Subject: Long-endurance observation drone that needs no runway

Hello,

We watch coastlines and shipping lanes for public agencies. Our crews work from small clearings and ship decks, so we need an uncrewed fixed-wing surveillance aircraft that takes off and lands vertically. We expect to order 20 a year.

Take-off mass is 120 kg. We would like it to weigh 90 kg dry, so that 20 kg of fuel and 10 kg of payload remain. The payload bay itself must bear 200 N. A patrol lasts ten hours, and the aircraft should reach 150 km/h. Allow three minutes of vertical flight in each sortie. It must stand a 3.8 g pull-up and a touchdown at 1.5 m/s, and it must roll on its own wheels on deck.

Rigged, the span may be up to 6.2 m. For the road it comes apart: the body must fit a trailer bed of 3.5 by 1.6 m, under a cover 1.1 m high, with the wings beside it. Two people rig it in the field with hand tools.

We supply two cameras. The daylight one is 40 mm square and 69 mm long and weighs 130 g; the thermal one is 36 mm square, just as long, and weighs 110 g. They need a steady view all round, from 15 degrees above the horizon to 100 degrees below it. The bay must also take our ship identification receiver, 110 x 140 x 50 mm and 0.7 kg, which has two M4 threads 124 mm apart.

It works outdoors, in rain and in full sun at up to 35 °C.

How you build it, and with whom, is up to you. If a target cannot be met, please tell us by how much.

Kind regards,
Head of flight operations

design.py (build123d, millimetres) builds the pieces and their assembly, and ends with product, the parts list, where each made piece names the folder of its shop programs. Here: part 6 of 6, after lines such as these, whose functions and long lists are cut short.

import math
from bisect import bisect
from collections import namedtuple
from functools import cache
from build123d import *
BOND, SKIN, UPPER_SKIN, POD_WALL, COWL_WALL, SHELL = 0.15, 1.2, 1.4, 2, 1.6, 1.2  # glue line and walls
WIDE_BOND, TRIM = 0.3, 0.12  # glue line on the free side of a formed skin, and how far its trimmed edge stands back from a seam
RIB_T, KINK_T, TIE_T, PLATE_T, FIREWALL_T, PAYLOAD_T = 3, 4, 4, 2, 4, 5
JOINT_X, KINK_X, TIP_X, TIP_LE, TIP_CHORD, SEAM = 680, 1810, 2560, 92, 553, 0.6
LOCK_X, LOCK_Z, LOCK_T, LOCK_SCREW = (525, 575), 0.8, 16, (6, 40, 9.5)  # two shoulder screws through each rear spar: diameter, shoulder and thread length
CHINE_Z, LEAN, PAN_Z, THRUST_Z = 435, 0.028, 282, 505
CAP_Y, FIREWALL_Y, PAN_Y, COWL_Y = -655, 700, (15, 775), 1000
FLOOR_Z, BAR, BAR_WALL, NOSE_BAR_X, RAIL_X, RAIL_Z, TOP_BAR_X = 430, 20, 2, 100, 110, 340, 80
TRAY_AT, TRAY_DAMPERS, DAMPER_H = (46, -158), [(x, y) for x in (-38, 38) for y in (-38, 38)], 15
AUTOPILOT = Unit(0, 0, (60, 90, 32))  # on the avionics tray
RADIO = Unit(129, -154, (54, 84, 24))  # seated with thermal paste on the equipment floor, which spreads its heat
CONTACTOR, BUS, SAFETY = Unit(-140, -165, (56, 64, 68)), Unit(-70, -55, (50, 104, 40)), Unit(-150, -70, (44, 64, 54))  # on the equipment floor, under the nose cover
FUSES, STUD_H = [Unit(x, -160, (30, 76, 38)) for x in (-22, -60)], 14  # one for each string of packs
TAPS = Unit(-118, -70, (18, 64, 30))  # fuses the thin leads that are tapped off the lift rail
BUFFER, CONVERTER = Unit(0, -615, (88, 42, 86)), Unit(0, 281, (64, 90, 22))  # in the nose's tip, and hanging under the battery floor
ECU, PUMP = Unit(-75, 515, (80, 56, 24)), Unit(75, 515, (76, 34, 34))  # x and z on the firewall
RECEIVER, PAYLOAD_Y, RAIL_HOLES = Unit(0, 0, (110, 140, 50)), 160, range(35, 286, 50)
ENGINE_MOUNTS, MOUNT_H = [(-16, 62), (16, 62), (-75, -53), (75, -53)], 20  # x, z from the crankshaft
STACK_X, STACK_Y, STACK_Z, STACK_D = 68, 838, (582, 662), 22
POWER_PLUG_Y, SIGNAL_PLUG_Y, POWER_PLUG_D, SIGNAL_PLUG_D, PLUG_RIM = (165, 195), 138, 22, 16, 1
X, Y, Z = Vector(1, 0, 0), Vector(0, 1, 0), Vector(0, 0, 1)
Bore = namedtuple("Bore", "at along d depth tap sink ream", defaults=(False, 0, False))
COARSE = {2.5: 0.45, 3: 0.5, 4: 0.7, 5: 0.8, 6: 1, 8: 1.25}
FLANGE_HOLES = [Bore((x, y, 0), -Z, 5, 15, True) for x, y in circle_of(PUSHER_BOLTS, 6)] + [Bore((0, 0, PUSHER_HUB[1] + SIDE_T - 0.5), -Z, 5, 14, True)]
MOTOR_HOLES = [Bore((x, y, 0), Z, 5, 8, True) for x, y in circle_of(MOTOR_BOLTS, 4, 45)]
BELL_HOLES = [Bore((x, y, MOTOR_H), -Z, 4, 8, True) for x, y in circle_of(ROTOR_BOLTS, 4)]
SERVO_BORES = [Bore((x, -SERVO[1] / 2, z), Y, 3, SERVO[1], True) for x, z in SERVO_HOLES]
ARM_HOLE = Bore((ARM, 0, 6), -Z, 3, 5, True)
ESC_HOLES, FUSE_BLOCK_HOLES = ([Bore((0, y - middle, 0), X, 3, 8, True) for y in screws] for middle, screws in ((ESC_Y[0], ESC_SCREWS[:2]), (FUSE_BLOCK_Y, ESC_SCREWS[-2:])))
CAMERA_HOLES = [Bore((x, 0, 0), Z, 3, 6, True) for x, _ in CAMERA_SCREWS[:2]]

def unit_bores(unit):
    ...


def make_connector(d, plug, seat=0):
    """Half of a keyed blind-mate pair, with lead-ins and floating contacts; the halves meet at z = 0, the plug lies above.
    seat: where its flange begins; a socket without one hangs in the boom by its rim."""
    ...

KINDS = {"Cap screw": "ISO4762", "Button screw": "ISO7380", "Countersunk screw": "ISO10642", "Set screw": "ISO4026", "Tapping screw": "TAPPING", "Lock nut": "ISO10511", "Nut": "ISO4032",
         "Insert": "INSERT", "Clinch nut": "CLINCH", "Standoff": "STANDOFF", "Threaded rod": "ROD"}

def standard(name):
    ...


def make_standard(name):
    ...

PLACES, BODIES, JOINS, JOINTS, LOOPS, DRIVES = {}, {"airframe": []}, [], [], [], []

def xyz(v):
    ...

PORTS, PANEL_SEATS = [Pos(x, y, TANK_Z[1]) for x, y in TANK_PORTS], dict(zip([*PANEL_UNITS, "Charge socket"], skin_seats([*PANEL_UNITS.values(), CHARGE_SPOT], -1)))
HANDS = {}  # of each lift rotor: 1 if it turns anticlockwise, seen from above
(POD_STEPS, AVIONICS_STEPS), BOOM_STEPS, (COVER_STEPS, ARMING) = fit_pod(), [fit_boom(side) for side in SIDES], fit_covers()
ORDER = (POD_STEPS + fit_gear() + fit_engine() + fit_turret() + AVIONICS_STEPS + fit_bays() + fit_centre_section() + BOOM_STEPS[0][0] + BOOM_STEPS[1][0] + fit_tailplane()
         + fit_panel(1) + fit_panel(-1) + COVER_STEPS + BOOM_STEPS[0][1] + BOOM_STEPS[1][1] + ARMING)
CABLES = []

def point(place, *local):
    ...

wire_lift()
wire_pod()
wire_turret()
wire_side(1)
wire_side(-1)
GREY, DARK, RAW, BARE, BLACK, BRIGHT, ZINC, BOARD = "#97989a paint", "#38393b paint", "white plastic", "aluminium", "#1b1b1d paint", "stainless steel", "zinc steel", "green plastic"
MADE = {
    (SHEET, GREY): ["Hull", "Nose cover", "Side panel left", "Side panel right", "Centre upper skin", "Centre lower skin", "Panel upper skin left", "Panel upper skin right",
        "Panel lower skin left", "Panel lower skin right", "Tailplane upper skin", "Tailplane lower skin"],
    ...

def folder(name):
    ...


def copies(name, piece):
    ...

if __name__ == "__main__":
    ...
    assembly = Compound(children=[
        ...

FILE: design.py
        *copies("Signal plug", make_connector(SIGNAL_PLUG_D, True, SKIN + WIDE_BOND - PLUG_RIM)),  # Signal plug
        *copies("Panel plug", make_connector(SIGNAL_PLUG_D, True, RIB_T + SEAM)),  # Panel plug
        *copies("Standoff M3x8", make_standard("Standoff M3x8")),  # Standoff M3x8
        *copies("Button screw M3x6", make_standard("Button screw M3x6")),  # Button screw M3x6
        *copies("Button screw M4x6", make_standard("Button screw M4x6")),  # Button screw M4x6
        *copies("Button screw M4x12", make_standard("Button screw M4x12")),  # Button screw M4x12
        *copies("Button screw M6x10", make_standard("Button screw M6x10")),  # Button screw M6x10
        *copies("Cap screw M8x20", make_standard("Cap screw M8x20")),  # Cap screw M8x20
        *copies("Button screw M4x8", make_standard("Button screw M4x8")),  # Button screw M4x8
        *copies("Clinch nut M4", make_standard("Clinch nut M4")),  # Clinch nut M4
        *copies("Insert M5x10", make_standard("Insert M5x10")),  # Insert M5x10
        *copies("Button screw M5x50", make_standard("Button screw M5x50")),  # Button screw M5x50
        *copies("Insert M4x6", make_standard("Insert M4x6")),  # Insert M4x6
        *copies("Countersunk screw M5x14", make_standard("Countersunk screw M5x14")),  # Countersunk screw M5x14
        *copies("Cap screw M4x22", make_standard("Cap screw M4x22")),  # Cap screw M4x22
        *copies("Cap screw M5x65", make_standard("Cap screw M5x65")),  # Cap screw M5x65
        *copies("Lock nut M5", make_standard("Lock nut M5")),  # Lock nut M5
        *copies("Button screw M3x8", make_standard("Button screw M3x8")),  # Button screw M3x8
        *copies("Button screw M5x10", make_standard("Button screw M5x10")),  # Button screw M5x10
        *copies("Insert M3x4", make_standard("Insert M3x4")),  # Insert M3x4
        *copies("Set screw M3x8", make_standard("Set screw M3x8")),  # Set screw M3x8
        *copies("Button screw M3x12", make_standard("Button screw M3x12")),  # Button screw M3x12
        *copies("Tapping screw 2.9x9.5", make_standard("Tapping screw 2.9x9.5")),  # Tapping screw 2.9x9.5
        *copies("Threaded rod M3x70", make_standard("Threaded rod M3x70")),  # Threaded rod M3x70
        *copies("Nut M3", make_standard("Nut M3")),  # Nut M3
        *copies("Button screw M3x10", make_standard("Button screw M3x10")),  # Button screw M3x10
        *copies("Cap screw M8x110", make_standard("Cap screw M8x110")),  # Cap screw M8x110
        *copies("Button screw M6x12", make_standard("Button screw M6x12")),  # Button screw M6x12
        *copies("Button screw M6x20", make_standard("Button screw M6x20")),  # Button screw M6x20
        *copies("Button screw M3x16", make_standard("Button screw M3x16")),  # Button screw M3x16
        *copies("Button screw M4x10", make_standard("Button screw M4x10")),  # Button screw M4x10
        *copies("Cap screw M8x25", make_standard("Cap screw M8x25")),  # Cap screw M8x25
        *copies("Cap screw M6x10", make_standard("Cap screw M6x10")),  # Cap screw M6x10
        *copies("Cap screw M5x35", make_standard("Cap screw M5x35")),  # Cap screw M5x35
        *copies("Cap screw M5x40", make_standard("Cap screw M5x40")),  # Cap screw M5x40
        *copies("Insert M3x6", make_standard("Insert M3x6")),  # Insert M3x6
        *copies("Cap screw M3x30", make_standard("Cap screw M3x30")),  # Cap screw M3x30
        *copies("Threaded rod M4x150", make_standard("Threaded rod M4x150")),  # Threaded rod M4x150
        *copies("Lock nut M4", make_standard("Lock nut M4")),  # Lock nut M4
        *copies("Cap screw M5x16", make_standard("Cap screw M5x16")),  # Cap screw M5x16
        *copies("Cap screw M8x60", make_standard("Cap screw M8x60")),  # Cap screw M8x60
        *copies("Insert M4x8", make_standard("Insert M4x8")),  # Insert M4x8
        *copies("Cap screw M4x14", make_standard("Cap screw M4x14")),  # Cap screw M4x14
    ])

    def tapped(holes):
        return [{"male": False, "d": h.d, "pitch": COARSE[h.d], "from": xyz(h.at), "to": xyz(Vector(h.at) + h.along * h.depth)} for h in holes]

    def bought(what, grams, finish=BLACK, material="aluminium", holes=(), threads=()):
        return {"bought": what, "grams": grams, "finish": finish, "material": material, **({"threads": tapped(holes) + list(threads)} if holes or threads else {})}

    def cased(what, grams, unit, finish=BLACK, material="aluminium"):
        return bought(what, grams, finish, material, unit_bores(unit))

    PLASTIC, CARBON, STEELY, RUBBER = ("black plastic", "plastic"), ("#1c1c1e plastic", "carbon fibre"), ("steel", "steel"), ("black rubber", "rubber")
    ENGINE = "two-stroke flat twin petrol engine 120 cc, 9 kW at 7000 rpm, 18 N m peak, injected, cooled by its own fan and shrouds, with silencers and starter motor-generator 28 V 800 W"
    MOTOR = "brushless outrunner motor 100 x 43, 75 KV, 89 V, 8 N m, 15 N m peak, 7 kW at 5700 rpm for a minute, with angle sensor"
    ACTUATOR = "sealed brushless servo actuator 28 V 1.5 A, steel gears 300:1, 4 N m, 8 N m peak, 150 deg/s, two CAN buses looped through, with switchable 120 ohm terminators"
    PAN_MOTOR, TILT_MOTOR = (f"frameless gimbal motor 28 V, {size} N m peak" for size in ("50 x 8, bore 26, 0.25 N m, 0.7", "40 x 8, bore 17, 0.1 N m, 0.28"))
    PAN_ENCODER, TILT_ENCODER = (f"absolute magnetic ring encoder 3.3 V, 17 bit, bore {bore}" for bore in (25, 17))
    SLIP_RING, ROD_END, WHEEL = "capsule slip ring 12.5, 18 ways, 2 A", "female rod end M3, right-hand, bore 3, 2.4 kN", "light aircraft wheel 148 x 38, aluminium hub for two 6001, rubber tyre"
    STUB = STACK_Z[0] - THRUST_Z
    BOUGHT = {
        "Engine": bought(ENGINE, 5400, "aluminium", threads=[{"male": True, "d": 18, "pitch": 1, "from": [x, STACK_Y - FIREWALL_Y, STUB], "to": [x, STACK_Y - FIREWALL_Y, STUB + 11]} for x in (-STACK_X, STACK_X)]),
        "Crankshaft": bought(ENGINE, 440, *STEELY, FLANGE_HOLES),
        "Pusher propeller": bought("carbon pusher propeller 22 x 20 inch, two blades, 6 x M5 on 29", 220, *CARBON),
        "Lift rotor CCW": bought("carbon propeller 32 x 11 inch CCW, two blades, 4 x M4 on 23", 130, *CARBON),
        "Lift rotor CW": bought("carbon propeller 32 x 11 inch CW, two blades, 4 x M4 on 23", 130, *CARBON),
        "Lift motor stator": bought(MOTOR, 720, holes=MOTOR_HOLES),
        "Lift motor bell": bought(MOTOR, 480, holes=BELL_HOLES),
        "Motor controller": bought("potted brushless speed controller 150 V, 90 A, 130 A peak, two isolated CAN buses looped through, base-cooled, with rotor parking", 240, holes=ESC_HOLES),
        "Controller pad": bought("self-adhesive thermal pad 116 x 40 x 0.5, 3 W/mK", 6, "#8a8f96 rubber", "silicone"),
        "Fuse block": bought("fuse block 150 V, four ways of 125 A, with return bar", 130, *PLASTIC, FUSE_BLOCK_HOLES),
        "Hinge bush": bought("plain bush 4 x 5.5 x 4, plastic", 0.1, *PLASTIC),
        "Wing lock screw": bought("shoulder screw ISO 7379 6 x 40, M5, stainless, with locking patch", 13, "stainless steel", "stainless steel",
                                  threads=[{"male": True, "d": 5, "pitch": COARSE[5], "from": [0, 0, -LOCK_SCREW[1]], "to": [0, 0, -sum(LOCK_SCREW[1:])]}]),
        "Boom washer": bought("large washer ISO 7093 8.4 x 24 x 2, stainless", 6.3, "stainless steel", "stainless steel"),
        "Wing washer": {"bought": "ISO7089 M8"},
        "Lift battery": bought("lithium polymer pack 8S 29.6 V 15 Ah 35 C, with keyed plugs, balancer, protection and thermistor", 2800, "#2b3a55 plastic", "plastic"),
        "Servo case": bought(ACTUATOR, 175, holes=SERVO_BORES),
        "Servo arm": bought(ACTUATOR, 12, holes=[ARM_HOLE]),
        "Steering servo case": bought(ACTUATOR + ", tongue drive", 175, holes=SERVO_BORES),
        "Steering servo tongue": bought(ACTUATOR + ", tongue drive", 25, *STEELY),
        "Rod end": bought(ROD_END, 4.5, *STEELY, [Bore((0, 0, -21), Z, 3, 10)]),
        "Rod end ball": bought(ROD_END, 1.5, *STEELY),
        "Wheel hub": bought(WHEEL, 190),
        "Tyre": bought(WHEEL, 260, *RUBBER),
        "Engine mount": bought("silicone buffer mount 25 x 20 M6, two tapped holes", 25, "black rubber", "silicone", [Bore((0, 0, 0), Z, 6, 7), Bore((0, 0, MOUNT_H), -Z, 6, 7)]),
        "Damper": bought("rubber buffer mount 15 x 15 M4, two tapped holes", 7, *RUBBER, [Bore((0, 0, 0), Z, 4, 5), Bore((0, 0, DAMPER_H), -Z, 4, 5)]),
        "Firewall grommet": bought("NBR rubber grommet, hole 14, bore 8.5, plate 4", 1, *RUBBER),
        "Frame grommet": bought("NBR rubber grommet, hole 22, bore 16, plate 2", 1.2, *RUBBER),
        "Motor grommet": bought("NBR rubber grommet, hole 16, bore 9, plate 1.5", 0.8, *RUBBER),
        "Feeder grommet": bought("NBR rubber grommet, hole 14, bore 10.5, plate 2", 0.6, *RUBBER),
        "Wing grommet": bought("NBR rubber grommet, hole 14, bore 10.5, plate 1.5", 0.6, *RUBBER),
        "Turret boot": bought("EPDM membrane grommet, hole 84, for a neck of 70, plate 2", 7, *RUBBER),
        "Vent grommet": bought("NBR rubber grommet, hole 10, bore 7, plate 2.5", 0.4, *RUBBER),
        "Turret grommet": bought("NBR rubber grommet, hole 8, bore 4.5, plate 2", 0.3, *RUBBER),
        "Pan stator": bought(PAN_MOTOR, 85, "copper", "steel"),
        "Pan rotor": bought(PAN_MOTOR, 32.5, *STEELY),
        "Tilt stator": bought(TILT_MOTOR, 61, "copper", "steel"),
        "Tilt rotor": bought(TILT_MOTOR, 22.4, *STEELY),
        "Pan encoder": bought(PAN_ENCODER, 9, *PLASTIC),
        "Pan encoder ring": bought(PAN_ENCODER, 9, *STEELY),
        "Tilt encoder": bought(TILT_ENCODER, 8, *PLASTIC),
        "Tilt encoder ring": bought(TILT_ENCODER, 9, *STEELY),
        "Slip ring body": bought(SLIP_RING, 9, *PLASTIC),
        "Slip ring rotor": bought(SLIP_RING, 2, *PLASTIC),
        "Pan circlip": bought("shaft circlip DIN 471 25 x 1.2, groove 23.9 x 1.3", 1.9, "blackened steel", "spring steel"),
        "Strut circlip": bought("shaft circlip DIN 471 20 x 1.2, groove 19 x 1.3", 1.3, "blackened steel", "spring steel"),
        "Collar pin": bought("slotted spring pin ISO 8752 4 x 30, heavy duty, 11.24 kN", 1.77, "oiled spring steel", "spring steel"),
        "Flanged bush": bought("flanged plain bush 20 x 23 x 16.5, flange 30, plastic", 3, *PLASTIC),
        "Daylight camera": bought("full HD block camera, 10 x zoom, 12 V 3 W", 130, holes=CAMERA_HOLES),
        "Thermal camera": bought("thermal camera core 640 x 512 with 25 mm lens, 12 V 2 W", 110, holes=CAMERA_HOLES),
        "Gyro module": bought("three-axis gyro module 16 x 4, 3.3 V, SPI", 2, *PLASTIC),
        "Daylight window": bought("coated glass window 38 x 3", 8, "#2a2c55 plastic", "glass"),
        "Thermal window": bought("coated germanium window 42 x 3", 22, "#4a4a4c plastic", "glass"),
        "Power plug": bought("floating blind-mate power plug 22, one pole with a pin of 10, 150 V 300 A, 500 A for 30 s", 38, *PLASTIC),
        "Power socket": bought("floating blind-mate power socket 22, one pole for a pin of 10, 150 V 300 A, 500 A for 30 s", 30, *PLASTIC),
        "Signal plug": bought("keyed floating blind-mate signal plug 16, 12 poles, 5 A", 9, *PLASTIC),
        "Signal socket": bought("keyed floating blind-mate signal socket 16, 12 poles, 5 A", 8, *PLASTIC),
        "Panel plug": bought("keyed floating blind-mate bulkhead plug 16, 6 poles, 5 A", 9, *PLASTIC),
        "Panel socket": bought("keyed floating blind-mate bulkhead socket 16, 6 poles, 5 A", 8, *PLASTIC),
        "Autopilot": cased("autopilot 28 V 8 W with inertial units, satellite receivers, air data and four CAN buses", 210, AUTOPILOT),
        "Data radio": cased("data link radio 2.4 GHz with coaxial antenna socket, 28 V 25 W", 160, RADIO),
        "Contactor": cased("sealed DC contactor 320 V 500 A, 1000 A for 30 s, with precharge, coil 28 V", 420, CONTACTOR, *PLASTIC),
        "Main fuse": cased("bolt-in fuse 150 V 500 A in its covered holder", 130, FUSES[0], *PLASTIC),
        "Backup converter": cased("DC converter 60 to 150 V in, 27 V 500 W out, with fuse, output diode and enable input", 300, CONVERTER),
        "Bus bar": cased("covered two-pole bus bar 150 V 1000 A with current sensor", 280, BUS, *PLASTIC),
        "Buffer battery": cased("cased lithium-ion pack 7S 25.2 V 5 Ah 45 A, with protection and thermistor", 560, BUFFER, "#2b3a55 plastic", "plastic"),
        "Safety socket": cased("service disconnect socket 150 V 500 A, 1000 A for 30 s", 170, SAFETY, *PLASTIC),
        "Safety plug": bought("service disconnect plug 150 V 500 A, 1000 A for 30 s", 75, "#b02018 plastic", "plastic"),
        "Tap fuses": cased("covered two-way fuse holder with fuses of 10 A and 32 A, 150 V DC, breaking 20 kA", 55, TAPS, *PLASTIC),
        "Cover seal": bought("self-adhesive closed-cell EPDM sponge strip 6 x 3", 6, "#2a2a2c plastic", "foam"),
        "Compass": bought("potted three-axis magnetometer 30 x 8, 28 V, CAN, with switchable 120 ohm terminator", 9, GREY, "plastic"),
        **{name: bought(what, 40, *PLASTIC, threads=[{"male": True, "d": 19, "pitch": 1, "from": [0, 0, 0], "to": [0, 0, -10]}]) for name, what in (
            ("Link antenna", "sleeve dipole antenna 2.4 GHz, 105 long, on a mount M19 x 1"), ("Ship antenna", "helical VHF antenna 162 MHz, 105 long, on a mount M19 x 1"))},
        **{f"Blind rivet 4.8x{length}": {**bought(f"blind rivet 4.8 x {length}, dome, aluminium, grip {length - 6} to {length - 4}", grams, "aluminium"), "set": True} for length, grams in ((10, 1.2), (12, 1.4))},
        "Rivet nut": {**bought("blind rivet nut M4, reduced head, sheet 0.5-3, steel", 1.1, ZINC, "steel", [Bore((0, 0, -3), -Z, 4, 4.5)]), "set": True},
        "Engine controller": cased("engine controller with ignition, starter drive 30 A and generator regulator 28 V 28 A with enable input, fused 30 A; CAN with switchable 120 ohm terminator", 260, ECU),
        "Fuel pump": cased("fuel pump with filter, regulator and shut-off solenoid, 28 V 15 W, 3 bar", 170, PUMP),
        "Ship identification receiver": cased("AIS receiver 28 V 6 W, with coaxial antenna socket", 700, RECEIVER),
        "Air data probe": bought("heated pitot-static probe 12 x 267, 28 V 20 W", 55),
        "Pilot camera": bought("bullet camera 14 x 26, 28 V 1 W", 12),
        "Satellite antenna": bought("active GNSS patch antenna 50 x 16", 45, *PLASTIC),
        "Tank bushing": bought("FKM fuel tank bushing, hole 16, for a fitting of 12", 2, "black rubber", "rubber FKM"),
        "Tank fitting": bought("barbed push-in tank elbow 12, for hose of 7", 6, "aluminium"),
        "Tank vent": bought("upright push-in roll-over vent valve 12, with side barb, for hose of 7", 6, "aluminium"),
        **{name: bought(what, 25, *STEELY, threads=[{"male": True, "d": 19, "pitch": 1, "from": [0, 0, 0], "to": [0, 0, -14]}]) for name, what in zip(PANEL_SEATS, (
            "sealed four-pole key switch M19 x 1, 28 V, one pole of 25 A and three of 2 A", "sealed two-pole key switch M19 x 1, 28 V 5 A", "self-closing fuelling valve M19 x 1, for petrol",
            "capped charging socket M19 x 1, two poles, 150 V 30 A, fused"))},
        "Panel nut": bought("panel nut M19 x 1, 22 across flats", 3, *STEELY, threads=[{"male": False, "d": 19, "pitch": 1, "from": [0, 0, 0], "to": [0, 0, -4]}]),
        **{f"{name} bearing {half} ring": {"bought": f"BEARING {size}"} for name, size in (("Wheel", 6001), ("Tilt", 6803), ("Pan top", 6805)) for half in ("inner", "outer")},
        **{f"Pan bearing {half} ring": bought("thin section bearing 30 x 42 x 7, sealed, radial, 2.9 kN", grams, *STEELY) for half, grams in (("inner", 10), ("outer", 15))},
    }
    SURFACES = {"left aileron servo": 20, "right aileron servo": 20, "elevator servo": 25, "left rudder servo": 25, "right rudder servo": -25}
    spin = lambda turns: {name: hand * 360 * turns for name, hand in HANDS.items()}
    product = {
        "name": "VTOL fixed-wing observation drone",
        "yearly": 20,
        "pieces": {**{name: {"folder": folder(name), "material": material, "finish": finish} for (material, finish), names in MADE.items() for name in names}, **BOUGHT,
                   **{name: {"bought": standard(name)} for name in PLACES if name.rsplit(" ", 1)[0] in KINDS}},
        "bodies": BODIES,
        "joins": JOINS,
        "joints": JOINTS,
        "loops": LOOPS,
        "drives": DRIVES,
        "tools": [{"on": "Payload tray-1", "at": [0, PAYLOAD_Y, RAIL_Z - 50], "payload_kg": 10}],
        "carries": [{"on": ["Payload tray-1"], "newtons": 373}],  # 10 kg at 3.8 g: the strength of the bay, not what may be flown
        # The neutral point lies at y 280 (wing 197; tailplane and leaning fins +91; pod -8), the mean chord is 742. With the harness, the centre of gravity lies at y 242 empty,
        # 237 with a full tank and 234 with 10 kg in the bay: a static margin of 5.1 to 6.2 %. Without carbon the aircraft weighs 108 kg with harness, turret and receiver,
        # so 120 kg leave 12 kg for fuel and further payload together; the tank holds that much.
        # In hover the front rotors carry 59 % of the weight, 350 N a pair, of the 540 N that a pair gives at 5700 rpm.
        "balances": True,
        # Rails. Lift, 89 V (101 V charged), 290 A in hover and 900 A at most: two strings of three packs, each through its own 500 A fuse > safety plug (the stop) > contactor > bus bar
        # > two power plugs to each boom > its fuse block, 125 A a controller > eight controllers > motors, whose leads also hold the cores of their angle sensors. Behind the safety plug the tap fuses feed the backup converter (10 A)
        # and the charge socket (32 A); the packs are charged in place, with the plug in and the master key off.
        # Avionics, 28 V, 12 A usual and 17 A at most, from three sources: the starter-generator through the engine controller (28 A); the backup converter, from the lift packs (18 A);
        # the buffer battery through the master switch and diodes, which is charged through resistors at 0.8 A at most > power board, which fuses: wing and tail servos, lamps and controller signals (signal plugs);
        # steering servo; autopilot, which reads the probe, pilot camera, satellite antennas and the bus bar's current sensor; radio; fuel pump; contactor coil; receiver; turret board.
        # The master key's four poles open the buffer battery, the contactor's coil and the enables of converter and generator: with the key off, the 28 V rail and the lift bus are dead.
        # Four CAN buses, each one line that runs into and out of its units, with the terminator switched on in the unit at each end and a stub of 0.2 m to the autopilot:
        # A and B, each the other's spare: elevator servo > left rudder servo > left controllers > power board > right controllers > right rudder servo;
        # C: left compass > left aileron servo > power board > right aileron servo > right compass; D: steering servo > power board, and 0.3 m to the turret > engine controller.
        # The payload has a pair of its own to the radio, and the radio a serial lead to the autopilot. Radio and receiver each have a coaxial lead to an antenna in the belly pan.
        # Engine: the buffer battery drives the starter through the engine controller; the ignition switch cuts ignition and pump.
        # Turret, 28 V, 2 A: turret board > pan motor and encoder, and through the slip ring > tilt motor, tilt encoder, gyro and both cameras, whose video returns through it to the radio.
        # Each lead is drawn in one length; the in-line plugs at the servos, motors and tailplane are left out
        "cables": CABLES,
        "order": ORDER,
        "show": [{"move": {**SURFACES, "nose steering": 30}, "seconds": 0.7},
                 {"move": {**{name: -angle for name, angle in SURFACES.items()}, "nose steering": -30}, "seconds": 0.9},
                 {"move": {**dict.fromkeys(SURFACES, 0), "nose steering": 0, **spin(2)}, "seconds": 1.4},
                 {"move": {**spin(5), "pusher": 1080, "turret pan": 120, "turret tilt": 45}, "seconds": 1.5, "steady": True},
                 {"move": {"pusher": 2520, "turret pan": -60, "turret tilt": 90, "left aileron servo": 10, "right aileron servo": 10, "elevator servo": -10}, "seconds": 1.5, "steady": True}],
        "spec": {"grams": 90000, "size": [5514, 3123, 965], "volts": 89,  # dry: 120 kg at take-off, less an estimated 20 kg of fuel and 10 kg of payload
                 "flows": [{"of": "petrol", "bar": 0.05, "in": xyz(point(PORTS[0], 0, 16, 10)), "out": xyz(point(PORTS[2], 0, 16, 10)), "bore": 4}]},
    }
